**Rotary tablet press with two pressing points: product brief**

**Who needs it and why**
- Makers of food supplements and generic medicines need more output from one operator and one floor space.
- The product is a floor-standing rotary press. Every die makes two tablets a turn.

**Targets**
- At least 150,000 tablets an hour; the first product is round, 12 mm across.
- 70 kN at each pressing point.
- Fill depth up to 16 mm; tablet thickness 1.5 to 6 mm.
- The operator trims weight and thickness by hand, at the front, while it runs.
- A jam must make the press give way and stop, not break it.

**Must fit**
- Customers' standard B tooling: punches with 19.00 mm barrels, 25.40 mm heads and 133.35 mm length; dies 30.16 mm across and 22.23 mm high.
- 400 V three-phase supply, 16 A IEC 60309 connector.
- The site's dust extractor, 38 mm hose.

**Size and mass**
- Within 1.45 m wide, 1.4 m deep and 2.0 m high, guards shut.
- No more than 1,400 kg dry, for ordinary workshop floors.

**Use and safety**
- Dry indoor room, fine powder, several shifts.
- Tooling can be seen and reached from all four sides.
- Opening a guard stops the turret within half a second.
- Oil must stay away from powder and tablets.
- Feeders and hoppers come off for washing with hand tools.

**Business**
- 40 presses a year.
- Middle of the market: cost matters, but not at the expense of pressing accuracy.
- We are a small machine builder, strong in machining and sheet metal.
- This volume can't pay for steel moulds or press dies, and fitters build one press at a time.

## Design

**1. What the targets ask for**

Two tablets per die and turn means 1,250 dies a minute past each pressing point for 150,000 tablets an hour. I take both pressing points as fully loaded at once, so the frame must hold twice the pressing force. I size each point for 80 kN, which leaves room above the 70 kN asked.

**2. Thirty-five stations on a 520 mm circle**

Neighbouring dies stand 46.6 mm apart, which leaves 16 mm of metal between them. At 40 rpm this gives 35 × 2 × 40 × 60 = 168,000 tablets an hour.

- With 25 stations at the same spacing, the circle shrinks to 371 mm. Each half turn then offers 583 mm of track instead of 817 mm for filling, metering, pressing and ejecting. Every cam would be steeper.
- With 45 stations the circle grows by 149 mm. The width over the chutes reaches about 1,430 mm, nearly the whole allowance, for output nobody asked for.

**3. Four columns take the pressing force**

A ductile iron body below holds the lower rollers, and a beam of the same iron holds the upper ones. Four 72 mm columns of C45 tie them together outside the 610 mm die table.

- Two columns at the sides would open the view further. But one pressing point loaded alone would bend them: 80 kN × 260 mm shared by two is 10.4 kN m each, or 284 MPa in a 72 mm bar.
- With four, each carries 2 × 80 / 4 = 40 kN, nearly all in tension. Each is tightened to 80 kN, so the joints stay shut. The smallest section, the 27 mm relief with a 16 mm bore, then sees 80,000 / 371.5 = 215 MPa, and at most 132,000 / 371.5 = 355 MPa with the overload's 104 kN at both points added in full. C45 of this size yields at 370 MPa quenched and tempered, but at 305 MPa normalised, so it must be the former. Twist from tightening and fatigue are still to be worked out.

One column's bore carries cables up past the beam, and another's the oil line. The base and gearbox, which don't carry the pressing force, are grey iron.

**4. Rollers, thickness and overload**

Each point has two 260 mm rollers on eccentric shafts. The highest bending stress is where the 35 mm inner journal meets the crank: 42 kN × 16.5 mm / 4,209 mm³ = 165 MPa. The 2 mm fillet about doubles it, to pulses of 330 MPa, or ±165 MPa about their mean. Alloy steel heat-treated to 900 MPa stands some ±350 MPa, so it suits.

- **Lower eccentric: thickness.** A throw of 4 mm swung 45° each way moves the roller by ±2.8 mm, which leaves 0.4 to 6.0 mm between the punches' edges. Bevelled tips 0.5 mm deep add 1 mm, so the tablets are 1.4 to 7.0 mm thick. With the eccentrics' axes 0.8 mm lower, they would start at 2.2 mm. With the axes 0.2 mm higher, the tips would meet in an empty die, where the upper punch hangs 0.3 mm below its roller. Punches and frame give under load: at 70 kN the two punches alone shorten by 70,000 × 1.17 / 207,000 = 0.4 mm, which makes the thinnest tablet 1.8 mm. How much force 1.5 mm allows must be tried. A 50:1 worm and 2:1 bevel box give 0.25 mm a handwheel turn near mid-travel. Plain bronze bushes suit it, since it moves rarely and their friction helps to hold it.
- **Upper eccentric: overload.** Its 7 mm crank stands 36° below level, held by a lever and spring. It lets go at about 3.3 kN × 133 mm / 5.66 mm = 78 kN and gives way by 4.1 mm. At the end of its stroke the force is about 104 kN. A switch tells the controller.

Bronze bushes would spoil the overload. At a friction of 0.15 they hold back some 300 N m, against a load torque of 453 N m. The upper shafts therefore turn in needle bearings.

**5. Filling by volume, then closing the die**

Under the feeder, a bronze cam pulls each lower punch down to 19.2 mm below the table, 1.2 mm past the deepest fill. A weight cam lifts it to the set depth, 6 to 18 mm, and a scraper levels the die. The surplus runs in a groove in the table to the other feeder. A 20:1 worm on an M24 × 3 screw moves the weight cam by 0.15 mm a handwheel turn. The dose then sinks before the upper punch enters, so that less powder is thrown out.

A motor-driven paddle sweeps the dies during the fill stroke, for powders that don't run freely.

**6. A turret in three pieces**

A single casting would put iron under the powder. I screw a hard-chromed stainless die table between an iron hub, which guides the lower punches, and an upper guide ring. The table can then be ground on both faces. The turret slides on its key and stands on its own thrust bearing, so growth of the gearbox shaft doesn't change the ejection height.

**7. Drive below the deck**

A gear ring round the turret would put its lubricant beside the dies. Instead a 4 kW motor drives a 40:48 belt and a 30:1 worm under the turret: 1,440 / 36 = 40 rpm, and 26.5 × 36 × 0.72 = 687 N m. An inverter sets the speed and brakes.

Steel deck halves and silicone wipers part the drive from the pressing room. Scraper seals on the punches hold back the oil above and below the dies.

**8. Guards on all four sides**

Four hinged panes of 10 mm polycarbonate open by 90° on gas struts. Acrylic would leave the laser with clear edges, but a broken punch could shatter it. Polycarbonate is tougher, and is milled to shape, as a laser would char it. A switch under the deck watches each pane's free edge.

**9. Making forty a year**

- **Large iron pieces:** full-mould casting, with a foam pattern cut for each piece. It needs no stored pattern, and asks for 4 mm fillets and stock on machined faces.
- **Shafts, rollers and tooling:** turned and ground; rollers, eccentrics, worm and tooling are also hardened or nitrided.
- **Cams:** milled from plate. Tracks are nitrided steel; the cams that pull the lower punches down are bronze.
- **Cladding and chutes:** laser-cut stainless sheet, folded and in places welded.
- **Feeders:** milled bronze, plated except for the lapped sole.
- **Hoppers:** rolled barrels and spun cones, welded and polished.

**10. Bought parts**

Motor, inverter, belt, bearings, seals, bevel boxes, feeder motors, oil pump, gas struts, latches, switches, controls, fasteners and the platform for filling the hoppers.

**11. Order of assembly**

1. Base on its pads; motor, gearbox, pulleys and belt.
2. Body, already fitted with lower rollers, adjusters and most lower cams.
3. Thrust bearing, then the turret with dies and lower punches; then the cams that pull on their heads.
4. Deck, funnels and feeders; upper punches and upper cams.
5. Columns, then the beam with its rollers; ceiling and overload springs.
6. Front wall with console, rear and side walls, top cover.
7. Hoppers, then guards and struts.
8. Oil, a turn by hand, interlock test and an empty run.

**12. Check against the brief**

| Target | Verdict |
|---|---|
| 150,000 tablets an hour | Met by speed and stations: 168,000. Filling at that speed is to be tested with each powder |
| 70 kN | Met: the overload starts at about 78 kN. Motor torque at full force is to be tested, and the punches' maker must confirm 70 kN on 12 mm tips |
| Fill 16 mm | Met: 18 mm |
| Thickness 1.5 to 6 mm | Missed at the thin end at 70 kN: 1.8 mm at best with bevelled tips. Without load the range is 1.4 to 7.0 mm; how much force 1.5 mm allows is to be tested. For 70 kN each bevel must be 0.14 mm shallower, plus half the frame's give, which is to be worked out |
| Trimming while running | Weight: met, by 0.15 mm a handwheel turn at the front. Thickness at full force: to be tested, as the eccentric may move only between punches |
| Gives way and stops in a jam | Missed for thick obstructions: it gives way by 4.1 mm, and anything thicker still loads the frame. A 6 mm tablet left in its die takes up to 4.0 mm of that, and a loose screw can take more, so the upper eccentrics need a longer throw, and with it thicker cranks, larger bearings and a stronger lever and spring. The stop is to be tested |
| B tooling, supply, extractor | Met: 19.05 mm guides for 19.00 mm barrels, 30.18 mm seats for 30.16 mm dies; 16 A at 400 V carries 11 kVA, for a 4 kW motor; a 38 mm spigot |
| 1.45 × 1.4 × 2.0 m | Met: 1.28 × 1.23 × 1.80 m, with the hopper at its highest |
| 1,400 kg dry | Met: specified at 1,143 kg. A sum of the pieces comes nearer 1,230 kg, which also passes |
| View and reach from four sides | Met: a clear pane at least 876 mm wide opens on each |
| Stop in half a second | To be tested; estimated at 0.2 s |
| Oil kept from product | To be tested over a long run |
| Fine powder, several shifts | Not shown. Under a steady 70 kN a roller's two NU2210 last about 3,000 hours; their life under the pulses must be worked out, and the drive's vents tried in dust |
| Washing with hand tools | Feeders: met, with hand screws and hexagon keys. Hoppers: to be tested, as the valve's lever is fitted after the hopper and may not pass the ceiling, whose 192 mm hole must then grow |
| Middle-market cost | Not costed; to be priced before release |

Trade-offs I accept, bar the changes named:

- The guards have switches but no locks, so safety depends on the braking time. A hand may be quicker, so the guards fall short: each pane, and each side hatch to the lower cams, needs a lock whose release first brakes the turret and then waits until it stands.
- Each hopper holds about 16 litres. At full speed and 12 mm fill that lasts some eight minutes, so the site must top it up often. With the rim 1.80 m up, nobody can pour safely from the floor, so a bought platform with steps and handrail comes with each press. It is 0.6 m high and at most 0.6 m wide, to stand beside the chute, and has lockable wheels, so that it can leave the side panes and doors free. The press's size and mass are stated without it.
- Only the front pressing point has a thickness dial.
- Bare bronze touches the powder at the feeder's sole and return blade, and the tablets at their fence. Customers must approve this for their product. Their answer isn't in yet, so this stays open; a refusal means another material for these pieces.

To be done next, as the model that follows has neither yet, and both hold up its release:

1. Locks: where they catch the panes and hatches, their wiring, and a signal that the turret stands. Its sensor gives one pulse a turn, which is too few for that.
2. Overload: the thickest obstruction to allow for, and from it the throw, cranks, bearings, lever and spring.

design.py (build123d, millimetres) builds the pieces and their assembly, and ends with product, the parts list, where each made piece names the folder of its shop programs. Part 1 of 8:

FILE: design.py
"""Double-sided rotary tablet press: 35 stations of B tooling, 80 kN, 4 kW."""
import math

from build123d import *

# Frame pieces have their origin on the floor under the turret's axis. Pieces that stand twice are drawn for the
# front rollers and the left feeder, and turned by half a turn. Track angles run clockwise from the front rollers.

ADD, CUT, KEEP = Mode.ADD, Mode.SUBTRACT, Mode.INTERSECT
UP, DOWN, FRONT, BACK, LEFT, RIGHT = (0, 0, 1), (0, 0, -1), (0, -1, 0), (0, 1, 0), (-1, 0, 0), (1, 0, 0)
HERE, BOTH = [Location()], [Rot(0, 0, 0), Rot(0, 0, 180)]


def sin(angle):
    return math.sin(math.radians(angle))


def cos(angle):
    return math.cos(math.radians(angle))


def tan(angle):
    return math.tan(math.radians(angle))


def polar(r, angle):
    """The point at that radius and track angle."""
    return -r * sin(angle), -r * cos(angle)


def facing(point, way, across=None):
    """A place whose z points that way."""
    return Plane(origin=point, x_dir=across, z_dir=way).location


def corners(x, y):
    return [(-x, -y), (x, -y), (x, y), (-x, y)]


def level(points, z, way=UP):
    return [facing((x, y, z), way, RIGHT) for x, y in points]


def each(*patterns):
    """Every place of the last pattern at every place of those before it."""
    return [a * b for a in patterns[0] for b in each(*patterns[1:])] if patterns[1:] else list(patterns[0])


def raised(places, by):
    return each(places, [Pos(0, 0, by)])


def flipped(places, by=0):
    return each(places, [Pos(0, 0, by) * Rot(180, 0, 0)])


# ---------------------------------------------------------------- sizes: cabinet, console, guards
HALF_W, HALF_D = 465, 450
SHEET, COVER_T, PLATE = 1.52, 1.9, 3.04
SKIRT_Z, CABINET_Z, DECK_Z, CEILING_Z, COVER_Z, TOP_Z = 25, 1006, 1038, 1438, 1463, 1593
UNDER_DECK, ATTIC_Z = DECK_Z - PLATE, CEILING_Z + PLATE
WALLS = [Rot(0, 0, -90 * k) * Pos(0, -(HALF_W if k % 2 else HALF_D), 0) for k in range(4)]  # front, left, rear, right; -y is outside
CONSOLE_D, CONSOLE_BACK_Z, CONSOLE_FRONT_Z = 240, 697, 607
CONSOLE_Y = -HALF_D - CONSOLE_D
DESK_ANGLE = math.degrees(math.atan2(CONSOLE_BACK_Z - CONSOLE_FRONT_Z, CONSOLE_D))
DESK = Pos(0, -HALF_D, CONSOLE_BACK_Z) * Rot(DESK_ANGLE, 0, 0) * Pos(0, -147, 0)  # middle of the desk panel
DESK_W, DESK_H = 900, 200
DESK_SCREWS = [Pos(x, y) for x in (-440, 0, 440) for y in (-91, 91)]
SCREEN_W, SCREEN_H, SCREEN_AT, SCREEN_RIM = 230, 156, Pos(0, 5), 14
SCREEN_SCREWS = each([SCREEN_AT], level(corners(SCREEN_W / 2 - 7, SCREEN_H / 2 - 7), 0, DOWN))
KEY_AT = Pos(215, -18)
DEVICE_HOLE = 22.3  # IEC 60947-5-1 panel hole
STOP_AT, ISOLATOR_AT = (facing((HALF_W, y, z), RIGHT, BACK) for y, z in ((-640, 550), (-560, 554)))
CONSOLE_SCREWS = [facing((x, SHEET - HALF_D, z), BACK) for x in (-380, 0, 380) for z in (60, 660)]
DOOR_W, DOOR_H, DOOR_Z, DOOR_DEEP, DOOR_GAP = 876, 520, 56, 23.7, 3
SERVICE_W, SERVICE_H, SERVICE_Z = 750, 590, 90
PIVOT_Y, PIVOT_Z = 12, 12  # door pivot, from the door's face and lower edge
LATCH_DROP, LATCH_X, LATCH_CUT, STRAP_X = 61.5, -42, (56.3, 14.3), 15
PIVOT_SCREWS, LEGENDS, DESK_OPENING = [Pos(18, 0), Pos(36, 0)], [(x, 67) for x in (-372, -206, 206, 372)], (-428, 428, -82, 82, 8)
KEEPER, KEEPER_T = 25.4, 3.175
KEEPER_CORNER = Pos(0, KEEPER, 5 + KEEPER_T) * Rot(180, 0, 0)
DOORS = [(Pos(0, CONSOLE_Y, DOOR_Z), DOOR_W, DOOR_H)] + [(w * Pos(0, 0, SERVICE_Z), SERVICE_W, SERVICE_H) for w in WALLS[1:]]
HATCH_FRONT, HATCH_REAR, HATCH_Z, HATCH_H, HATCH_KNOB_Y = -399, 355, 902, 154, -374
HATCH_HINGE_Z = (HATCH_Z - 42, HATCH_Z + 42)
POST, POST_Z = 25.4, 48
POSTS = corners(HALF_W - 2 * SHEET - POST / 2, HALF_D - 5 - POST / 2)
PANEL_SCREW_Z = (90, 380, 670, 960)
PANE, PANE_Z, SEAL_H, SEAL_T = 10, 1011, 16, 14
TRAY_X, TRAY_Y = HALF_W - 2 * PANE, HALF_D - 2 * PANE  # deck and ceiling end one squeezed seal behind the guards
HINGE_X, HINGE_Z, HINGE_W, HINGE_T = 352, 1461, 46, 20
HINGE_PITCH, HINGE_UP, HINGE_DOWN = 16, 26, 39  # its screws, from its middle
HANDLE_X, HANDLE_Z, HANDLE_OUT = 171, 1069, 61
BALL_X, BALL_Y, BALL_Z, BALL_D, BALL_FLAT = 393, 305, 1118, 54, 26
STRUT_OFF, STRUT_IN, STRUT_Z = BALL_X - HINGE_X, PANE + 20, HINGE_Z - HINGE_DOWN
STRUT_L, STRUT_STROKE, STRUT_EAR = 365, 100, 9
GUARD_SWITCH_X, GUARD_SWITCH_Z, SWITCH_GAP, TARGET_D = (-395, 340), DECK_Z - 15, 1.5, 13.8  # under the deck, a switch looks through the seal at a disc on each guard's free edge
SPACERS = corners(415, 409)
ACCESS_AT, ACCESS_X, ACCESS_Y, ACCESS_RIM = Pos(295, -345, TOP_Z), 80, 60, 15  # hand holes over the overload springs' adjusters
ACCESS_SCREWS = corners(ACCESS_X + 7, ACCESS_Y + 7)
DECK_HOLE_R, DECK_SEAM, WIPER_W, WIPER_T = 285, 0.5, 22, 3

# ---------------------------------------------------------------- sizes: tooling (TSM B), turret, cams, rollers
STATIONS, PITCH_R = 35, 260
ANGLES = [(k + 0.5) * 360 / STATIONS for k in range(STATIONS)]
PUNCH_L, BARREL_D, GUIDE_D, DIE_D, DIE_H, TABLET_D = 133.35, 19, 19.05, 30.16, 22.23, 12
HEAD_R, NECK_R, HEAD_ANGLE, UPPER_STEM, LOWER_STEM = 12.7, 8, 37, 10, 26  # inside and outside head angle are TSM's
HEAD_FLAT, HEAD_BLEND = 6.35, 7.94  # TSM B: the rollers run over the blend radius onto the flat
HEAD_CORNER = HEAD_FLAT + HEAD_BLEND * tan(HEAD_ANGLE / 2)
HEAD = [(HEAD_CORNER, 0, HEAD_BLEND), (HEAD_R, (HEAD_R - HEAD_CORNER) * tan(HEAD_ANGLE)), (HEAD_R, 5.5),
        (NECK_R, 5.5 + (HEAD_R - NECK_R) * tan(HEAD_ANGLE))]  # blend, rim and neck: radius, and depth from the flat
TIP_D, CUP = TABLET_D - 0.05, 0.5
ENTRY, THICKNESS, FILL, FILL_RANGE, OVERFILL, EJECT, LIFT = 6, 3.2, 12, 6, 19.5, 0.2, 35  # the die closes 2 x ENTRY + THICKNESS deep; at the thinnest setting the tips just clear each other in an empty die
TABLE_Z, TABLE_R, TABLE_T, DRUM_R = 1111, 305, 31, 216
RING_R, RING_Z, RING_TOP = 277, 1155, 1218.5
GUIDE_R, GUIDE_Z, GUIDE_TOP, PLUG_Z, BAND_Z = 280, 1005, 1055, 1022, 1042  # lower guide ring
HUB_Z, HUB_TOP = 985, 1180
UNDER_TABLE, SPIGOT_R, SPIGOT_H, JOINT_R, RING_FOOT = TABLE_Z - TABLE_T, 172, 6, 187, 20  # the joint of the turret's three parts
TURRET_SCREWS, TURRET_DOWELS, TURRET_EYES = ([polar(JOINT_R, a) for a in angles] for angles in (range(0, 360, 45), (22.5, 157.5), (112.5, 292.5)))
DIE_SEAT_D, DIE_PASS_D, PUNCH_SEAL_D, PUNCH_SEAL_H, DRAG_PLUG_D = DIE_D + 0.02, 21, 26, 5, 6
DIE_SUNK = 0.02  # a die lies flush to 0.04 under the table's top, and never stands proud
RETURN_GROOVE, RETURN_DEEP = (218, 238), 3  # it carries the surplus powder from one feeder to the other
BAND_R, BAND_W, DRAG_HEAD_D, DRAG_SEAT_R, DRAG_WEAR = GUIDE_R - 3, 10, 9, GUIDE_R - 5.5, 0.3  # the drag plugs' band and seats
DUST_BAND_R, DUST_BAND_T, DUST_BAND_GAP, DUST_BAND_HOLES = GUIDE_R - 1, 1.21, 0.1, (90 / STATIONS, 90, 180 - 90 / STATIONS)  # gap and holes as track angles
DUST_BAND_SCREWS = [facing((*polar(DUST_BAND_R, a), (BAND_Z + GUIDE_TOP) / 2), (*polar(1, a), 0)) for a in DUST_BAND_HOLES]
# The turret slides on its key, and only the 51126 sets its height. A disc spring under the nut holds it down with 4.5 kN, draws the shaft up against the 6316,
# and takes up the shaft's growth. The lid's shim leaves the 30316 0.05 of end float; the 6214 slides in its bore.
TURRET_SPRING = (120, 76, 3, 4.2)  # outside, inside, thickness, fitted height
UPPER_HEAD_Z = TABLE_Z - ENTRY + PUNCH_L
TRACK_Z, EJECT_Z, WEIGHT_Z = (TABLE_Z - PUNCH_L + up for up in (-OVERFILL, EJECT, -FILL))
HANG = 0.3  # over an empty die the head hangs clear of the roller; the powder lifts it
UPPER_PATH = [(-44, LIFT), (-9, -HANG), (9, -HANG), (44, LIFT)]  # track angle and height, joined by cosine ramps
LOWER_PATH = [(16, TRACK_Z), (37, EJECT_Z), (52, EJECT_Z), (78, TRACK_Z)]
WEIGHT_END = TRACK_Z - FILL_RANGE - 1  # at every fill both ends of the weight cam lie below the fixed track
WEIGHT_PATH = [(108, WEIGHT_END), (126, WEIGHT_Z), (141, WEIGHT_Z), (155, WEIGHT_END)]
LEDGE_R, LEDGE_GAP, LEDGE_FOOT, LEDGE_PATH = PITCH_R - 3, 0.3, (112, 122), [(107, TRACK_Z - 0.6), (113, TRACK_Z + 0.6)]  # the fixed track beside the weight cam, and its lead-in
MOUTH_GAP, LIP_GAP = 2, 0.3  # a head's play where a pulling cam takes it, and where it leaves it
FILL_PATH = [(53, EJECT_Z + MOUTH_GAP), (82, TRACK_Z + LIP_GAP)]
PULL_PATH = [(143, WEIGHT_Z + FILL_RANGE + MOUTH_GAP), (163, TRACK_Z + LIP_GAP)]
TRACK_IN, TRACK_OUT, TRACK_FOOT, CAM_FOOT, CORNER_R = PITCH_R - 16, PITCH_R + 16, 222, 12, 7
LIP, PULL_LIP, CAM_WALL, LOWERING_R = 9.7, 10, 13.2, 268  # the cams' lips and walls, from the punches' axes
FILL_WALL, FILL_ARC, LOWERING_ARC, ROOM_D, ROOM_W, ROOM_Z = 16.3, (50, 85), (-50, -13), 262, 38, 3  # ROOM: what the lower tracks leave to the rollers
LOWERING_SCREWS = [facing((*polar(LOWERING_R, a), 1268.5), (*polar(1, a), 0)) for a in (-28.5, -22.5)]
LOWERING_PATH = [(-51, LIFT + 3), (-41.5, LIFT + 0.5), (-6.5, 0.5 - HANG)]  # its flared mouth takes the heads at full lift, and its end hands them to the roller
TRACK_SCREWS = [polar(232, a) for a in (32, 66, 94)]
RAIL_SCREWS = [polar(r, 158) for r in (216, 314)] + [polar(232, sum(LEDGE_FOOT) / 2)]
PULL_ARC, PULL_TOP, PULL_SCREWS, PULL_TAP = (142, 166), TRACK_Z + 30, [polar(289, a) for a in (159, 162.5)], 15
FILL_CAM_SCREWS = [polar(301, a) for a in (54, 78)]
CAM_DOWEL, DOWEL_DEEP = 6, 10  # two dowels set each pulling cam, and the rail under one of them, to the punches' path
FILL_CAM_DOWELS, RAIL_DOWELS, PULL_DOWELS = [polar(301, a) for a in (58, 82)], [polar(232, 120.5), polar(240, 163)], [polar(289, a) for a in (156.5, 164.8)]
FILL_CAM_R, FILL_CAM_FOOT, FILL_CAM_TOP, RAIL_R, RAIL_FOOT, RAIL_END, RAIL_FOOT_END, ROLLER_REACH = 290, 311, 996, (232, 298), (204, 324), 168, 161, 66
PLUG_AT, PLUG_D, OIL_HOLE_AT = polar(PITCH_R, 100), 26, polar(PITCH_R, 88)
CAM_Z, DISC_Z, DISC_R, CAM_SPLIT, GATE_W, GATE_X = 1222, 1240, 225, 181, 24, -234
GATE_SCREW, CAM_IN, CAM_LAND_Y = facing((GATE_X, 0, 1245), LEFT), 194, -138
NECK_LIP, LIP_Z = 8.4, 1255  # the dwell cams' lip, from the punches' axes, and its underside
GATE_SWITCH_AT, GATE_WALL, GATE_SPOT_D, GATE_WAY, GATE_WAY_D = facing((GATE_X, 0, 1264), RIGHT, BACK), 8, 22, (-150, 20), 20
PRESS_CAM_SCREWS, SIDE_CAM_SCREWS = [polar(208, a) for a in (-40, 0, 40)], [polar(208, a) for a in (74, 106)]
DISC_SCREWS, DISC_T = corners(58, 58), 12
ROLLER_D, ROLLER_W, THROW = 260, 32, 4
ROLLER_BORE, CRANK_D, BEARING_W, GREASE_GAP, THRUST_T, ROLLER_FLOAT = 90, 50, 23, 4, 2.6, 0.3  # two bearings NU2210 in each roller
ROLLER_HUB, HUB_SEAT, HUB_D, HUB_KEY_L, JOURNAL_FILLET = BEARING_W + GREASE_GAP / 2, 60, 86, 36, 2
OVERLOAD_THROW, OVERLOAD = 7, 36  # the upper cranks stand so far below level, and swing up to it: the roller gives way by 4.1
UPPER_CRANK, LOWER_CRANK = (OVERLOAD_THROW * cos(OVERLOAD), OVERLOAD_THROW * sin(OVERLOAD)), (THROW, 0)
UPPER_AXIS_Z = UPPER_HEAD_Z + ROLLER_D / 2 + UPPER_CRANK[1]
LOWER_AXIS_Z = TABLE_Z - ENTRY - THICKNESS - PUNCH_L - ROLLER_D / 2
UPPER_AXES, LOWER_AXES = (each(BOTH, [facing((0, 0, z), FRONT, LEFT)]) for z in (UPPER_AXIS_Z, LOWER_AXIS_Z))
ROLLER_AXES = UPPER_AXES + LOWER_AXES
BOX_IN, BOX_OUT, CHEEK = 201, 332, 28  # roller boxes: their two faces, and the bosses' distance from the pitch circle
INNER_BUSH, OUTER_BUSH = (35, 41, 30), (65, 75, 40)  # the lower eccentrics' bushes: bore, outside, length
INNER_NEEDLES, OUTER_NEEDLES = (35, 45, 30), (65, 78, 35)  # the overload eccentrics turn on needles, so that the spring alone sets the force
NEEDLE_FEEDS = [facing((0, d / 2, y), BACK) for d, y in ((INNER_NEEDLES[0], BOX_IN + 22), (OUTER_NEEDLES[0], PITCH_R + CHEEK + 17))]  # grease holes on the unloaded side
LEVER_SEAT, LEVER_HUB_D = OUTER_NEEDLES[0], 98  # as large as the journal: the eccentric is drawn out through its lever
CRANK, CRANK_LEAD, GREASE_WAY, NIPPLE_DEEP = (PITCH_R - CHEEK + 0.5, PITCH_R + ROLLER_HUB + ROLLER_FLOAT + THRUST_T), (0.4, 1), 6, 13
STACK_D, GREASE_HOLES = 60, [polar(37, a) for a in range(0, 360, 60)]  # washers and grease ring bear on the inner rings within this diameter
SEAT_Y, SEAT_END = BOX_OUT + 0.5, BOX_OUT + 38.5  # lever or worm wheel on an eccentric
HUB_SCREW = facing((HUB_D / 2, 0, SEAT_Y + 7.5), RIGHT)  # a set screw on the key
LEVER_KEY = Pos((LEVER_SEAT - HUB_SEAT) / 2, 0)  # key and set screw stand so much further out in a lever
LEVER_Y, LEVER_W, LEVER_L, LEVER_NOSE, FORK_W, FORK_ROOT = (SEAT_Y + SEAT_END) / 2, SEAT_END - SEAT_Y, 140, 25, 22, 102
LEVER_LEAN, LEVER_RISE = LEVER_L * sin(OVERLOAD / 2), LEVER_L * cos(OVERLOAD / 2)  # the lever swings as far to each side of upright
SPRING_D, SPRING_WIRE, SPRING_L, SPRING_FREE, SPRING_COILS = 86, 11, 277, 409, 14
SPRING_PLATE_D, SPRING_PILOT_D, SEAT_T, SEAT_HUB, ADJUSTER_NOSE, ADJUSTER_T, ADJUSTER_TAP = 88, 61, 10, 40, 70, 20, 30
ROD_D, ROD_L, SLEEVE_D, SLEEVE_WALL = 16, 480, 19.05, 1.2
SPRING_X, SPRING_Z = LEVER_NOSE - LEVER_LEAN + SEAT_T, UPPER_AXIS_Z + (LEVER_L + LEVER_RISE) / 2
SLEEVE_END = SPRING_X + SEAT_HUB + 2 * LEVER_LEAN
SPRING_AXES = each(BOTH, [facing((0, -LEVER_Y, SPRING_Z), RIGHT, BACK)])
STOP_FACE = -LEVER_LEAN - LEVER_NOSE
STOP_BACK, STOP_FOOT, STOP_Y, STOP_NOSE = STOP_FACE - 30, STOP_FACE - 95, (308, 336), 371
STOP_BLOCK_SCREWS = [(STOP_FACE - dx, -sum(STOP_Y) / 2) for dx in (50, 80)]
OVERLOAD_SWITCH_AT = facing((STOP_FACE - 1.5, -LEVER_Y, UPPER_AXIS_Z + FORK_ROOT - 10), LEFT)
ROD_REST_X = STOP_BACK + ROD_L - 10
ROD_REST_SCREWS = [(ROD_REST_X + 22, dy - LEVER_Y) for dy in (-10, 10)]

# ---------------------------------------------------------------- sizes: frame and drive
FOOT_H, FLOOR_Z, BASE_TOP, BODY_TOP, BODY_PLATE, BODY_FOOT = 30, 39, 710, 935, 20, 22
TOWER_X, TOWER_Y, CAST_WALL, SHELF_Z = 280, 335, 10, 425
FEET, BODY_SCREWS, BODY_DOWELS = corners(400, 330), corners(256, 110), corners(260, 146)[::2]
PAD_NUT, DRILL_WAY_D = 8, 20  # the levelling pads' lock nuts, and the holes through which the body's dowels are drilled and reamed
FLOOR_X, FLOOR_Y, BASE_RIM, RIM_X, RIM_Y, TEE_Z, SHELF_Y = 460, 445, 26, 240, 312, 360, (-186, 294)  # floor plate, top rim and T beams of the base
SIDE_WINDOW, END_WINDOWS, OUTRIGGER = (-300, 300, 75, 672, 30), [(-205, 205, z0, z1, 40) for z0, z1 in ((100, 350), (440, 650))], [(250, FOOT_H), (440, FOOT_H), (440, 55), (250, 220)]
BLEND, SPOT_FACE, PAD_Z = 4, 2, POST_Z + 4  # cast fillets, spot faces under screw heads, the bosses on the floor plate
BODY_X, PLATE_HALF, UNDER_PLATE, LUG_FROM, LUG_TO, THRUST_Z, THRUST_TOP = 228, 330, BODY_TOP - BODY_PLATE, 80, 165, HUB_Z - 30, HUB_Z - 1
BOSS_Z, RIB_Z, SOCKET_Z, THRUST_BOSS_D, OIL_TRAY_D = 865, 872, 860, 200, 380  # under the body's plate: bosses, cross rib and the columns' sockets
PLUG_SEAT_D, PLUG_SEAT_Z = 42, UNDER_PLATE + SPOT_FACE  # the spot face that sets the loading plug level with the track
THRUST_SEAT_D, TROUGH_LIP, TROUGH_TOP, TROUGH_WEB_Z, V_RING_SEAT = 170.5, (98, 114), HUB_Z - 13, 940, 168  # the thrust bearing stands loose in a trough of grease
THRUST_NIPPLE, THRUST_FEED = facing((PLATE_HALF, -30, UNDER_PLATE + 8), RIGHT), (54, -30)  # behind the right hatch, and where its way comes up
PLATE_EDGE = [(-268, -BOX_OUT), (-268, -230, 20), (-PLATE_HALF, -160, 20), (-PLATE_HALF, 165, 10), (-364, 165), (-364, 259), (-268, 259, 10), (-268, BOX_OUT)]
SLOT_X, SLOT_Y, SEAT_PAD_D, PILOT_DEEP = 125, 20, 110, 14  # the rollers' slots in the body, the bosses beside the rollers, the columns' pilots
GUARD_Y, GUARD_Z, BELT_GUARD_SCREWS = (20, 312), (48, 704), [facing((-TOWER_X, y, z), LEFT) for y in (55, 255) for z in (60, 694)]
COLUMNS, COLUMN_D, COLUMN_PILOT = corners(220, 290), 72, 40
DECK_SCREWS = [(x + dx, y) for x, y in COLUMNS for dx in (-43, 43)]
BEAM_Z, BEAM_X, BEAM_FLOOR, DISC_SPIGOT = 1275, 264, 1293, 80
LOWERING_TOP, LOWERING_SEAT, LOWERING_STEP, LOWERING_LEDGE, LEDGE_SCREW = BEAM_Z + 7, BEAM_Z - 0.5, -32, (230, -42, -35), polar(238, -38.5)  # the lowering cam's ledge lies on the press cam
CAM_RELIEF = (124, 184, -238, -190, 8)  # the room for that cam in the beam
SPINE_X, FRAME_WALL, ROLLER_POCKET_X = 131, 14, 184  # the box between the beam's two heads
COLUMN_L, COLUMN_FOOT, COLUMN_NECK, COLUMN_HEAD = BEAM_Z - UNDER_DECK, 55, 155, 200  # between the shoulders, and beyond them
COLUMN_STUD, COLUMN_END, COLUMN_SPIGOT, COLUMN_RELIEF = (36, 4), (30, 2), 12, 8  # a column's threads, each tightened to 80 kN
COLUMN_FLATS, COLUMN_FLAT_L = 32, 30  # for the spanner, at the top of the neck
TOMMY_D, TOMMY_Z = 12, 80  # the lifting pillars are screwed in with a tommy bar
HOOD_W, HOOD_Z, HOOD_D = 124, 1300, 45
HOOD_SCREWS = [facing((x, -BOX_OUT, UPPER_AXIS_Z), FRONT) for x in (-71, 71)]
BEAM_COVER_SCREWS = [facing((s * BEAM_X, -235, UPPER_AXIS_Z), (s, 0, 0)) for s in (-1, 1)]
OIL_JETS, JET_PORT, JET_ARM_W, JET_ARM_T, JET_TAP = [(-110, -322), (110, -322)], Pos(0, 92, 15), 11, 6, 8
WICKS, WICK_D, WICK_L = each(level(OIL_JETS, BEAM_Z), [JET_PORT]), 5, 25  # over the heads' path, well inside the guide ring's rim
RISER_D, RISER_Z = 16, 885  # cables and oil rise inside the columns
RISER_PORT_D, RISER_PORT_L, RISER_PORTS = 36, 57, [facing((x + 45, y, RISER_Z), RIGHT) for x, y in COLUMNS[1:3]]
TRACK_PORT, MANIFOLD_SCREWS = facing((*polar(TRACK_OUT, 88), BODY_TOP + 12), (*polar(1, 88), 0)), [(-25, 0), (25, 0)]
EYES, EYE_Z, EYE_DEEP, STUD_L, STUD_RELIEF = [(0, -75), (0, 75)], 1612, 46, 40, 6
WORM_Z, WORM_Y, WORM_MODULE, WORM_PITCH_D, WHEEL_TEETH = 540, 160, 8, 80, 30
GEARBOX_TOP, GEARBOX_R, GEARBOX_X, SHAFT_Z, LID_BEARING_Z, TOP_BEARING_Z = 635, 148, 150, 442, 625, 1225
GEARBOX_SCREWS = [(x, y) for x in (-135, 135) for y in (-135, 272)]
WORM_CASE_X, WORM_CASE_Y, FOOT_X, FOOT_Y, BEARING_BOSS_D = 140, (-20, 228), (95, 156), (-184, 292), 196
GEARBOX_DOWELS, GEARBOX_FOOT, FOOT_FLAT, GEARBOX_BACK, LID_T, GASKET, SHIM = [(-135, -169), (135, -169)], 18, 11, 234, 12, 0.5, 0.3
BEARING_D, CAP_D, CAP_FLANGE, CAP_RING_Z, CAP_GROOVE, PIPE_D = 170, 110, 146, -7, 2.4, 20.96  # main bearings, worm bearing caps, G1/2 plugs
FINS, FIN_T, VANES, VANE_R, VANE_Z = range(478, 600, 27), 7, 8, (48, 94), 20  # the gearbox's cooling fins, and the fan on the turning wheel
WHEEL_W, HUB_W, RIM_WEB, RIM_BORE, RIM_SCREWS = 56, 80, 16, 132, [polar(77, a) for a in range(0, 360, 60)]
WORM_L, WHEEL_KEY_L, TURRET_KEY_L, PULLEY_KEY_L, BELT_FACE = 124, 70, 110, 45, (18, 54)
GROOVE_DEEP, GROOVE_ROOT, GROOVE_FLARE, GROOVE_TIP = 3.6, 2.63, 7, 1  # HTD 8M, ISO 13050: depth, root radius, flank angle, tip radius
MAIN_D, WHEEL_SEAT, TOP_SEAT, WORM_SEAT, WORM_END_D, MOTOR_SHAFT_D, NUT_D = 80, 85, 70, 40, 35, 28, 75
NUT_Z, NUT_END, SHAFT_TOP, END_TAP = HUB_TOP - 1, HUB_TOP + 21, TOP_BEARING_Z + 25, 25  # END_TAP: the M10 holes in the shafts' ends
LID_SCREWS = [(0, -157), (-111, -111), (111, -111), (-150, 50), (150, 50), (-144, 232), (0, 237), (144, 232)]
FILLER_AT, SIGHT_AT, DRAIN_AT = Pos(0, 175, GEARBOX_TOP + LID_T), facing((0, GEARBOX_BACK, WORM_Z), BACK), facing((0, GEARBOX_BACK, 451), BACK)
WORM_ENDS = [facing((0, WORM_Y, WORM_Z), way, BACK) for way in (LEFT, RIGHT)]
WORM_BEARING_X, PULLEY_X, PULLEY_L = 122, 175, 60
CAP_SCREWS = corners(45, 45)
MOTOR_TEETH, PULLEY_TEETH, BELT_PITCH, BELT_SPAN, BELT_W = 40, 48, 8, 343.85, 30  # belt 1040-8M-30
MOTOR_Z = WORM_Z - BELT_SPAN
MOTOR_AXIS = facing((0, WORM_Y, MOTOR_Z), LEFT, BACK)
MOTOR_FOOT_Z, MOTOR_PLATE_T, FLANGE_T, FLANGE_BORE = MOTOR_Z - 112, 12.7, 5, 80
MOTOR_SCREWS = [(70 - PULLEY_X + dx, WORM_Y + dy) for dx in (0, 140) for dy in (-95, 95)]  # IEC 112M feet
MOTOR_STUDS = [(x, WORM_Y + dy) for x in (-155, 85) for dy in (-118, 118)]
MOTOR_PLATE_X, MOTOR_PLATE_W, MOTOR_WINDOW_X, MOTOR_WINDOW_W = (-177, 107), 276, (-85, 15), 130
FIT, CUP_FIT = 0.02, 0.05  # interference of the bearing seats: m5 on shafts, N7 in housings, P7 round the foot bearing's cup
PUMP_AT, PUMP_SCREWS = (370, -190), [(0, -85), (0, 85)]
PUMP_BOSSES = [(PUMP_AT[0] + dx, PUMP_AT[1] + dy) for dx, dy in PUMP_SCREWS]
LID_TOP, SEAL_SEAT_TOP, SHANK_D = LID_BEARING_Z + 57, 690, 78
LID_SHIM, SUPPORT_T = 1.21, 3.5  # the shim over the 6316, and the washer that makes the 6214's shoulder
LID_SHOULDER = LID_BEARING_Z + 39 + LID_SHIM
SENSOR_Z, SENSOR_FLAT, SENSOR_FLAT_L, SENSOR_GAP, SENSOR_BRACKET_X = 712, 35, 26, 1.5, 56  # a flat on the main shaft gives a pulse a turn
SENSOR_AXIS, SENSOR_SCREWS = facing((0, 0, SENSOR_Z), RIGHT), [(80, -18), (80, 18)]

# ---------------------------------------------------------------- sizes: adjusters
HANDWHEEL_Z, HANDWHEEL_D, FILL_X, THICK_X, BUSH_Y = 804, 116, 340, 171, -HALF_D - 8
HANDWHEELS = [facing((x, BUSH_Y, HANDWHEEL_Z), FRONT, RIGHT) for x in (-FILL_X, -THICK_X, THICK_X, FILL_X)]
SHAFT_D, SHAFT_BORE, PIN_D, PIN_OFF, KNOB_THREAD = 15.875, 15.9, 5, 29, (26, 38)
HUB_DEEP, HUB_FLOAT = 21.3, 0.3  # a handwheel's seat, and the float in which its knob clamps it
SMALL_MODULE, SMALL_PITCH_D, SMALL_WORM_L, FILL_TEETH, THICK_TEETH, BEVEL_RATIO = 3, 36, 72, 20, 50, 2
JACK = (-FILL_X + (SMALL_PITCH_D + SMALL_MODULE * FILL_TEETH) / 2, 212)
JACK_PITCH, JACK_GUIDE, BRACKET_Z, ARM_Z, ARM_T = 3, (-236, 171), 765, BODY_TOP + FILL_RANGE, 20
JACK_BORE, JACK_GUIDE_D, JACK_NECK, SMALL_THREAD_L, FILL_WHEEL_W, THICK_WHEEL_W = 25, 16.03, -95, 42, 22, 26
FILL_BRACKET_SCREWS, FILL_BRACKET_TAP = [(-345, JACK[1] + dy) for dy in (-24, 24)], 26
BRACKET_X, BRACKET_HALF, BRACKET_WINDOW_Z = (-362, -268), 47, 842
FILL_WORMS = each(BOTH, [facing((-FILL_X, JACK[1], HANDWHEEL_Z), FRONT, RIGHT)])
BEVEL, THICK_SWING, STOP_PIN_R, STOP_PIN_D, STOP_PIN_SEAT, STOP_PIN_DEEP = 56, 45, 52, 16, 15.96, 20
BEVEL_PIN, THICK_Y, THICK_CENTRES = BEVEL / 2 + 8, BOX_OUT + BEVEL / 2, (SMALL_PITCH_D + SMALL_MODULE * THICK_TEETH) / 2
THICK_REACH = math.sqrt(THICK_X ** 2 + (LOWER_AXIS_Z - HANDWHEEL_Z) ** 2 - THICK_CENTRES ** 2)
THICK_TILT = math.degrees(math.atan2(THICK_CENTRES, THICK_REACH) - math.atan2(LOWER_AXIS_Z - HANDWHEEL_Z, THICK_X))
# z runs from the bevel box along the worm, x toward the wheel, y into the body's wall
BEVELS = each(BOTH, [facing((THICK_X, -THICK_Y, HANDWHEEL_Z), (-cos(THICK_TILT), 0, -sin(THICK_TILT)), (-sin(THICK_TILT), 0, cos(THICK_TILT)))])
THICK_SPINDLES = each(BEVELS, [Rot(0, 0, -(90 + THICK_TILT) * THICK_TEETH)])
BEVEL_SCREWS = [facing((x, BEVEL / 2, z), FRONT) for x, z in corners(21, 21)]
WORM_BRACKET_SCREWS = [facing((x, BEVEL / 2, z), FRONT) for x, z in corners(15, 46)]
DIAL_AT, DIAL_D, DIAL_SCREWS = facing((0, -HALF_D, LOWER_AXIS_Z), FRONT, RIGHT), 88, [(-37, 0), (37, 0)]
TICK_L, TICK_W, DIAL_TICKS = 6, 0.6, [Rot(0, 0, 90 + THICK_SWING * k / 6) * Pos(34, 0) for k in range(-6, 7)]

# ---------------------------------------------------------------- sizes: feed and discharge
HOPPER_POST, HOPPER_TURN, HOPPER_REACH, HOPPER_POST_D, HOPPER_POST_TOP = (-124, -30), 11, 192.5, 42, 1701
POST_SHOULDER = 21  # the post is turned to aim its hopper, and locked by a nut under this shoulder
HOPPER = (HOPPER_POST[0] - HOPPER_REACH * cos(HOPPER_TURN), HOPPER_POST[1] - HOPPER_REACH * sin(HOPPER_TURN))
HOPPER_R, HOPPER_T, RIM_R, HOPPER_TOP, CONE_TOP, VALVE_Z, THROAT, THROAT_R = 120.5, 1.21, 137, 1796, 1510, 1318, 15, 24
SEAM_Z, SEAM_R = 1374, 49  # where cone and throat are welded
HOPPER_DROP, HOPPER_DOWN, HOPPER_UP = 12, 14, 6  # the right hopper is set lower; travel from the left one's height
HOPPERS = [BOTH[0], BOTH[1] * Pos(0, 0, -HOPPER_DROP)]
ARM = Pos(*HOPPER_POST) * Rot(0, 0, 180 + HOPPER_TURN)  # x runs from the post to the hopper
FORK_Z, FORK_H, FORK_T, FORK_END, SLIDER_D, SLIDER_H, CLAMP_Z = 1637, 36, 16, 18, 26, 50, 1666
SLIDER_FLAT, POST_SLOT, HOPPER_PITCH, FORK_BEVEL = 11, 14, 1.75, 4
POST_PIN, POST_PIN_D, SCREW_NECK = facing((-6, 0, -4), BACK), 4, (-6.2, -1.8)  # from the post's top: a pin holds the cap and lies in the screw's neck
VALVES = each(HOPPERS, [ARM * Pos(HOPPER_REACH, 0, VALVE_Z)])
INLET_R, INLET_D, INLET_ANGLE, INLET_WALL, INLET_FLOOR = 297, 44, 58, 5, 3  # the feeder's inlet, over the paddle's vanes
INLET_THROAT, INLET_THROAT_D = polar(274, 57), 30  # where it opens into the filling window
SPOUT_END, SPOUT_Z, SPOUT_R, LUG_Y, VALVE_R, KNEE, VALVE_PIN_Y = polar(INLET_R, INLET_ANGLE), 1146, 13, HOPPER_R + 7, 27, 9, 26
KNEE_Z = -15  # where the spout turns off, from the valve's spindle
VALVE_RECESS = [(-1.55, -1.55), (20, -1.55), (20, 11.5), (-1.55, 11.5, 2.4)]
VALVE_ROD, LEVER_TAIL, LEVER_OUT, LEVER_ARM, LEVER_BEND, LEVER_CHAMFER = 7.938, 30, 62, 72, 12, 0.5
FORK_SCREWS = [facing((HOPPER_REACH - FORK_END, y, FORK_H / 2), RIGHT) for y in (-LUG_Y, LUG_Y)]
SPOUT = Plane(VALVES[0] * Pos(0, 0, KNEE_Z)).to_local_coords(Vector(*SPOUT_END, SPOUT_Z))
SPOUT_AXIS = facing((0, 0, KNEE_Z), SPOUT)
HOPPER_LUGS = each(VALVES, [Pos(0, 0, FORK_Z + FORK_H / 2 - VALVE_Z) * Rot(a, 0, 0) for a in (0, 180)])
SOLE_Z, FEEDER_H, FEEDER_Y, FEEDER_R, ROOF_Z, CASE_Z, GEAR_Z = TABLE_Z + 0.08, 25, 195, TABLE_R - 2, 10, 11.5, 18.5
FEEDER_WINDOWS, FEEDER_GROOVE = [(PITCH_R, 30, 54, 73), (251, 50, 116, 126)], (PITCH_R, 16, 38, 59)  # filling and metering window: radius, width, angles
FEEDER_CHANNELS = [(226.5, 24, 36, 70), (PITCH_R, 30, 73, 101), (246, 60, 124, 150)]  # under the frame: return inlet, filling channel, outlet of the surplus
PLOUGH_HEEL, PLOUGH_TIP, PLOUGH_END, PLOUGH_GATE = polar(RETURN_GROOVE[0], 49), polar(RETURN_GROOVE[1], 58), 69, 22
PLOUGH_FACE = Plane(PLOUGH_HEEL, Vector(PLOUGH_TIP) - Vector(PLOUGH_HEEL), UP)  # x runs along the plough's face, and the powder comes from +y
PLOUGH_SCREWS, FEEDER_ARM = [polar(229, a) for a in (59, 66)], (FEEDER_R, FEEDER_R + 10, 110, 143)
PILLAR_SITES, LUG_D, LUG_H, COLLAR_R = [(344, 65.5), (328, 116), (328, 132)], 30, 39, 277  # the third pillar sets the sole's tilt
PILLARS = [polar(*site) for site in PILLAR_SITES]
FEED_MODULE, FEED_TEETH, GEAR_W, PINION_R, PADDLE_R, PADDLE_ANGLE, PADDLE_D, PADDLE_VANES = 1.5, 20, 6, 316, 288, 66.5, 92, 6  # over the fill stroke
VANE_TOP = CASE_Z - 0.7
GEAR_PITCH = FEED_MODULE * FEED_TEETH  # from paddle gear to idler, and from there to the pinion
PINION_ANGLE = PADDLE_ANGLE + math.degrees(math.acos((PINION_R ** 2 + PADDLE_R ** 2 - 4 * GEAR_PITCH ** 2) / (2 * PINION_R * PADDLE_R)))
PINION_AT, PADDLE_AT = polar(PINION_R, PINION_ANGLE), polar(PADDLE_R, PADDLE_ANGLE)
GEAR_CASE, FEED_MOTOR = facing(PADDLE_AT, UP, Vector(PINION_AT) - Vector(PADDLE_AT)), Pos(*PINION_AT) * Rot(0, 0, 90 - PINION_ANGLE)
GEAR_AXES, GEAR_ROOM, CASE_HALF, CASE_END, CASE_SEAL, IDLER_PIN = [(k * GEAR_PITCH, 0) for k in range(3)], 35, 23, 86, 1, (6, 12)
GEAR_LID_Z = FEEDER_H + 0.8 * CASE_SEAL  # the lid squeezes its gasket by a fifth
GEAR_LID_SCREWS, CASE_SCREWS = [(k * GEAR_PITCH, y) for k in (0.5, 1.5) for y in (-18, 18)], [(CASE_END - 6, y) for y in (-14, 14)]
PADDLE_BUSH, PINION_BUSH, PADDLE_HUB, PADDLE_RING, PADDLE_GROOVE = (12, 14, GEAR_Z - CASE_Z), (14, 16, GEAR_Z - CASE_Z), 24, (16, 2), (2.6, 1.6)  # bushes, O-ring and its groove
DRIVE_PIN_Z, DRIVE_SLOT, SOCKET_D = 12, 3.175, 8.2  # the pinion's socket on its motor
FEED_MOTOR_SCREWS, FEED_MOTOR_NOSE, PILLAR_TOP, LEVELLING_L = corners(14, 22), 24, 1082, 54
RETURN_SCREWS = [facing((*polar(FEEDER_R, a), 11), (*polar(1, a), 0)) for a in (138, 141.5)]
BLADE_SCREWS, SCRAPER_SCREWS = ([facing((x, s * FEEDER_Y, 17), (0, s, 0)) for x in xs] for s, xs in ((-1, (-160, -195)), (1, (-156, -176))))
CHUTE_Y, CHUTE_W, CHUTE_ANGLE, CHUTE_L, CHUTE_TOP, CHUTE_LID = -210, 72, 42.5, 480, (-272, 1001.5), (6, 225)
FUNNEL_W, DROP_X, FENCE_TOP, FENCE_END, FENCE_ARC, BLADE_X, SCRAPER_X = 60, -294, 1134, -250, (24, 40), (-238, -148), (-202, -122)
FUNNEL_LIP, FUNNEL_INNER, FUNNEL_OUTER, FUNNEL_RIM = (197, 1106), (-DROP_X - 10, 1047), (-DROP_X + 10, 1047), (328, 1108)
CHUTE_SCREWS = [(DROP_X, CHUTE_Y + dy) for dy in (-47, 47)]
FENCE_SCREWS = [facing((x, CHUTE_Y - FUNNEL_W / 2, 1123), BACK) for x in (-212, -240)]
NOZZLE_W, NOZZLE_Y, NOZZLE_TOP, NOZZLE_THREAD = 102, -340, 1126, 18
NOZZLE_MOUTH, NOZZLE_WINDOW = (7 - NOZZLE_W / 2, NOZZLE_W / 2 - 7, 1100, NOZZLE_TOP - 5, 7), (-20, 20, 1082, 1094, 5)
NOZZLE_SCREWS = [(-38, NOZZLE_Y - 8), (38, NOZZLE_Y - 8)]
NOZZLE_BAND_Z = (1078, 1098)
BAND_SCREWS = [facing((s * (NOZZLE_W / 2), NOZZLE_Y - 4, sum(NOZZLE_BAND_Z) / 2), (s, 0, 0)) for s in (-1, 1)]
DUST_PORTS, MAINS_INLET = [facing((-360, 0, 915), FRONT, RIGHT)], facing((-395, 0, 775), FRONT, RIGHT)  # on the rear wall
INLET_SCREWS, INLET_FLANGE, INLET_DEEP = corners(30, 30), 6, 25  # IEC 60309 panel inlet
ELBOW_MOUTH, TEE_MOUTHS = facing((45, 0, -32), RIGHT), [facing((0, 0, -95), DOWN), facing((50, 0, -45), RIGHT)]

# ---------------------------------------------------------------- sizes: electrics
STANDOFF_L, CABLE_WAYS = 16, [facing((x, 0, z), FRONT) for x, z in ((-110, 612), (90, 612), (240, 612), (350, 612), (-320, 150))]
GEAR_PLATE = facing((0, SHEET - HALF_D - STANDOFF_L - COVER_T, 320), FRONT, RIGHT)  # the face of the mounting plate
PLATE_X, PLATE_Y = 400, 240
GEAR_PLATE_SCREWS = corners(PLATE_X - 15, PLATE_Y - 15)
INVERTER_AT, INVERTER_SCREWS, RESISTOR_AT, RESISTOR_SCREWS = (-290, 20), corners(58, 120), (-280, 205), [(-76, 0), (76, 0)]
RAILS, DUCTS, RAIL_L = [(90, 115), (90, -95)], [(90, 10), (90, -200)], 540
RAIL_FIXINGS = [(-255, 0), (255, 0)]
STRIP_PITCH, STRIP_WAYS = 6, 20  # feed-through terminals: a way has the same net above and below
STRIP = dict(enumerate(("+24V", "0V", "S1", "S10", "0V", "0V", "+24V", "0V", "G1", "G2", "OVER1", "OVER2", "+24V", "0V", "+24V", "0V"), 1))  # combs bridge the +24V ways, and the 0V ways
RAIL_UNITS = {  # width, height, depth, rail, places along x
    "Feeder drive": (45, 90, 100, 0, -140, -80), "Safety relay": (67.5, 100, 120, 0, 0), "Terminal strip": (124, 56, 50, 0, 100), "Controller": (150, 90, 80, 0, 260),
    "Contactor": (45, 80, 98, 1, -120), "Main breaker": (54, 85, 76, 1, -40), "Control breaker": (36, 85, 76, 1, 40), "Power supply": (63, 125, 118, 1, 160),
    "Branch fuses": (36, 85, 76, 1, 84), "Earth terminals": (50, 56, 50, 1, 260)}
DOOR_SWITCH_AT, EARTH_AT, ISOLATOR_DEEP = facing((50, 2, -9), BACK), (-370, -380), 60
FAN_AT, FAN_W, FAN_H, FAN_BORE, FILTER_H, FAN_SCREWS = facing((-HALF_W, -540, 200), RIGHT, DOWN), 120, 38, 116, 10, corners(52.5, 52.5)
BONDS, DUCT_W, DUCT_H, OIL_WAY_D, HOPPER_WAY_D = [Pos(330, -540, SKIRT_Z), Pos(300, -620, SKIRT_Z)], 40, 60, 16, 192
DOOR_BOND_AT, LUG_T = facing((300, CONSOLE_Y + SHEET, 130), BACK, RIGHT), 0.8
ATTIC_TIES = [(310, -290, RIGHT), (60, -402, LEFT), (-250, -390, LEFT), (185, -20, BACK), (320, 250, BACK), (230, 395, LEFT), (-250, 402, LEFT)]

TIES = ([("Ceiling", (x, y, ATTIC_Z), UP, along) for x, y, along in ATTIC_TIES]  # cable tie mounts: on what, where, facing, along
        + [("Base", (x, -TOWER_Y, z), FRONT, along) for x, z, along in ((240, 695, UP), (240, 480, DOWN), (-240, 690, LEFT), (120, 668, RIGHT), (230, 400, LEFT), (-230, 400, LEFT))]
        + [("Base", (s * TOWER_X, y, 692), (s, 0, 0), UP) for s, y in ((1, 255), (1, -40), (-1, -40))] + [("Base", (-176, -190, FLOOR_Z), UP, (2, 1, 0))]
        + [("Body", (s * BODY_X, y, 850), (s, 0, 0), BACK) for s, y in ((-1, -160), (1, -120))]
        + [("Front panel", (x, SHEET - HALF_D, 730), BACK, RIGHT) for x in (60, -320, 300)]
        + [("Left panel", (SHEET - HALF_W, y, 730), RIGHT, BACK) for y in (-320, -120)]
        + [("Right panel", (HALF_W - SHEET, y, z), LEFT, BACK) for y, z in ((-320, 730), (-90, 730), (330, 730), (200, 775), (-200, 775))]
        + [("Rear panel", (120, HALF_D - SHEET, 730), FRONT, LEFT), ("Mounting plate", (385, GEAR_PLATE.position.Y, 330), FRONT, DOWN)]
        + [("Console floor", (x, -600, SKIRT_Z + SHEET), UP, LEFT) for x in (110, -130)]
        + [("Right panel", (HALF_W - SHEET, y, z), LEFT, BACK) for y, z in ((0, 775), (-150, 806))]
        + [("Ceiling", (x, y, ATTIC_Z), UP, (0, y, 0)) for x, y in corners(50, 105)]
        + [("Body", (BODY_X, -300, 770), RIGHT, UP), ("Base", (TOWER_X, -295, 692), RIGHT, (0, 2, 1)), ("Right panel", (HALF_W - SHEET, 130, 730), LEFT, BACK),
           ("Rear panel", (300, HALF_D - SHEET, 730), FRONT, LEFT), ("Front panel", (-130, SHEET - HALF_D, 730), BACK, RIGHT), ("Ceiling", (0, 400, ATTIC_Z), UP, LEFT),
           ("Front panel", (385, SHEET - HALF_D, 850), BACK, UP), ("Gearbox lid", (135, -65, GEARBOX_TOP + LID_T + SPOT_FACE), UP, FRONT)]
        + [("Ceiling", (x, y, ATTIC_Z), UP, along) for x, y, along in ((-215, 120, (-1, 1, 0)), (-310, 275, BACK), (255, -402, LEFT))]
        + [("Beam", (-SPINE_X, GATE_WAY[1], 1365), LEFT, UP), ("Ceiling", (-95, -400, ATTIC_Z), UP, LEFT)]
        + [("Console floor", (-360, -600, SKIRT_Z + SHEET), UP, LEFT), ("Mounting plate", (160, GEAR_PLATE.position.Y, 540), FRONT, RIGHT)]
        + [("Front panel", (-400, SHEET - HALF_D, 850), BACK, UP), ("Right panel", (HALF_W - SHEET, 400, 902), LEFT, UP)])


# ================================================================ features
def outline(plane, points):
    """A closed sketch through points (u, v), or (u, v, radius) where the corner is rounded."""
    with BuildSketch(plane) as sketch:
        with BuildLine():
            Polyline(*[p[:2] for p in points], close=True)
        make_face()
        for u, v, r in (p for p in points if len(p) == 3):
            fillet(sketch.vertices().sort_by_distance((u, v, 0))[0], r)
    return sketch.sketch


def rounded(u0, u1, v0, v1, r):
    return [(u0, v0, r), (u1, v0, r), (u1, v1, r), (u0, v1, r)]


def prism(points, start, end, mode=ADD, plane=Plane.XY):
    extrude(outline(plane.offset(start), points), end - start, dir=plane.z_dir, mode=mode)


def block(x0, x1, y0, y1, z0, z1, mode=ADD):
    with Locations(((x0 + x1) / 2, (y0 + y1) / 2, (z0 + z1) / 2)):
        Box(abs(x1 - x0), abs(y1 - y0), abs(z1 - z0), mode=mode)


def boss(d, z0, z1, at=HERE, mode=ADD):
    """A cylinder from z0 to z1 at each point or place."""
    with Locations(*at), Locations((0, 0, (z0 + z1) / 2)):
        Cylinder(d / 2, abs(z1 - z0), mode=mode)


def bore(d, z0, z1, at=HERE):
    boss(d, z0, z1, at, CUT)


def lead_in(d, mouths):
    """A 1 mm chamfer on bores that open at these places."""
    with Locations(*mouths):
        Cone(d / 2 - 1, d / 2 + 1, 2, align=(Align.CENTER, Align.CENTER, Align.MAX), mode=CUT)


def blend(casting, radius=BLEND, where=lambda edge: True):
    """Fillets the sharp inside corners."""
    sides = {}
    for face in casting.faces():
        for edge in face.edges():
            sides.setdefault(edge, []).append(face)

    def hollow(edge):
        point = edge @ 0.4
        a, b = (face.normal_at(point) for face in sides[edge])
        return a.dot(b) < 0.97 and casting.part.is_inside(point + (a - b) * 0.2)

    fillet([edge for edge in sides if len(sides[edge]) == 2 and where(edge) and hollow(edge)], radius)


def upright(edge):
    return edge.geom_type == GeomType.LINE and abs((edge % 0).Z) > 0.999


def spot_faced(d, face_d, z0, z1, at):
    """A screw's hole through a cast flange, whose head bears at z1."""
    bore(d, z0, z1, at)
    bore(face_d, z1, z1 + SPOT_FACE + BLEND, at)


def turned(profile, mode=ADD):
    """A profile (r, z) revolved about z."""
    revolve(outline(Plane.XZ, profile), Axis.Z, mode=mode)


def stepped(start, *steps, hole=0, edge=0.5):
    """A shaft or sleeve along z from start, through steps (diameter, end), with chamfered ends."""
    profile, z = [], start
    for d, end in steps:
        profile, z = profile + [(d / 2, z), (d / 2, end)], end
    r0, r1, h = profile[0][0], profile[-1][0], hole / 2
    inside = [(h + edge, z), (h, z - edge), (h, start + edge), (h + edge, start)] if hole else [(0, z), (0, start)]
    turned([(r0 - edge, start), (r0, start + edge), *profile[1:-1], (r1, z - edge), (r1 - edge, z), *inside])


def relief(d, pitch, end):
    """The step of a thread's run-out groove, DIN 76."""
    return d - 1.5 * pitch, end


def hexagon(across, z0, z1, mode=ADD):
    prism([(across / 2 / cos(30) * cos(a), across / 2 / cos(30) * sin(a)) for a in range(0, 360, 60)], z0, z1, mode)


def flutes(count, d, circle_r, z0, z1):
    with PolarLocations(circle_r, count):
        bore(d, z0, z1)


def cross_hole(d, z, reach=60):
    bore(d, -reach, reach, [facing((0, 0, z), RIGHT)])


KEYS = {12: (4, 4, 2.5), 28: (8, 7, 4), 35: (10, 8, 5), 60: (18, 11, 7), 65: (18, 11, 7), 80: (22, 14, 9), 85: (22, 14, 9)}  # DIN 6885: width, height, depth


def key_shape(d, middle, length, mode=CUT):
    """The seat of a parallel key on the +x side of a shaft, or the key itself."""
    width, height, depth = KEYS[d]
    with BuildSketch(Plane((d / 2 - depth, 0, middle), UP, RIGHT)) as slot:
        SlotOverall(length, width)
    extrude(slot.sketch, height, mode=mode)


def keyway(d, z0, z1):
    width, height, depth = KEYS[d]
    block(0, d / 2 - depth + height + 0.3, -width / 2, width / 2, z0, z1, CUT)


def teeth(module, count, z0, z1, helix=0):
    """A hobbed involute wheel of 20 degrees with a tooth on +x at mid-face, shifted to the size of a spur wheel; the backlash is a tenth of the module."""
    pitch, tip, corner, slope = module * count / 2 / cos(helix), module * (count / 2 + 1), 0.2 * module, tan(20) / cos(helix)
    base, sunk = pitch / math.hypot(1, slope), pitch - tip + 2.25 * module - corner
    half_tooth = math.pi * pitch / 2 / count + (tip - module - pitch) * slope - 0.05 * module
    land = math.pi * pitch / count - half_tooth - (sunk + corner) * slope - corner * tan(35)
    twist = math.degrees((z1 - z0) * tan(helix) / pitch)

    def unrolled(r):
        angle = math.acos(min(base / r, 1))
        return math.tan(angle) - angle

    def root(angle):
        """Radius and half tooth angle on the fillet that the hob's corner leaves."""
        x, y = pitch - sunk - corner * cos(angle), sunk * tan(angle) + corner * sin(angle)
        return math.hypot(x, y), math.pi / count - math.atan2(y, x) - (land - sunk * tan(angle)) / pitch

    def point(r, half, k, side):
        angle = 360 * k / count + side * math.degrees(half) - twist / 2
        return Vector(r * cos(angle), r * sin(angle), z0)

    foot, edges = [root(angle) for angle in (0, 25, 45, 60, 70)], []
    radii = [foot[-1][0] + (tip - foot[-1][0]) * f for f in (0.15, 0.4, 0.7, 1)]
    flank = foot[-1:] + [(r, half_tooth / pitch + unrolled(pitch) - unrolled(r)) for r in radii]
    for k in range(count):
        edges += [Edge.make_spline([point(*p, k, side) for p in curve]) for curve in (foot, flank) for side in (-1, 1)]
        edges += [Edge.make_line(point(*flank[-1], k, -1), point(*flank[-1], k, 1)), Edge.make_line(point(*foot[0], k, 1), point(*foot[0], k + 1, -1))]
    face, rise = Face(Wire(edges)), Vector(0, 0, z1 - z0)
    add(Solid.extrude_linear_with_rotation(face, (0, 0, z0), rise, twist) if helix else Solid.extrude(face, rise))


def lead_angle(module, pitch_d):
    return math.degrees(math.atan(module / pitch_d))


def worm_groove(module, pitch_d, turns):
    """A right-handed single-start groove of 20 degree flanks, which crosses +x at z = 0."""
    lead, r = math.pi * module, pitch_d / 2
    flank = [(-r - f * module, lead / 4 + f * module * sin(20) / cos(20)) for f in (-1.2, 1.2)]
    section = outline(Plane.XZ, [(x, -lead / 2 - w) for x, w in flank] + [(x, -lead / 2 + w) for x, w in flank[::-1]])
    path = Edge.make_helix(lead, lead, r, center=(0, 0, -lead / 2)).rotate(Axis.Z, 180)
    turn = Solid.sweep(section.face(), Wire([path]), is_frenet=True)
    for k in range(-(turns // 2), turns // 2 + 1):
        add(Pos(0, 0, k * lead) * turn, clean=False, mode=CUT)


def throated_blank(module, count, pitch_d, width):
    """A worm wheel's rim, hollowed to wrap its worm."""
    rim = module * (count / 2 + 1.5)
    with BuildPart() as p:
        turned([(0, -width / 2), (rim - module, -width / 2), (rim, module / 2 - width / 2), (rim, width / 2 - module / 2), (rim - module, width / 2), (0, width / 2)])
        Torus((module * count + pitch_d) / 2, pitch_d / 2 - module, mode=CUT)
    return p.part
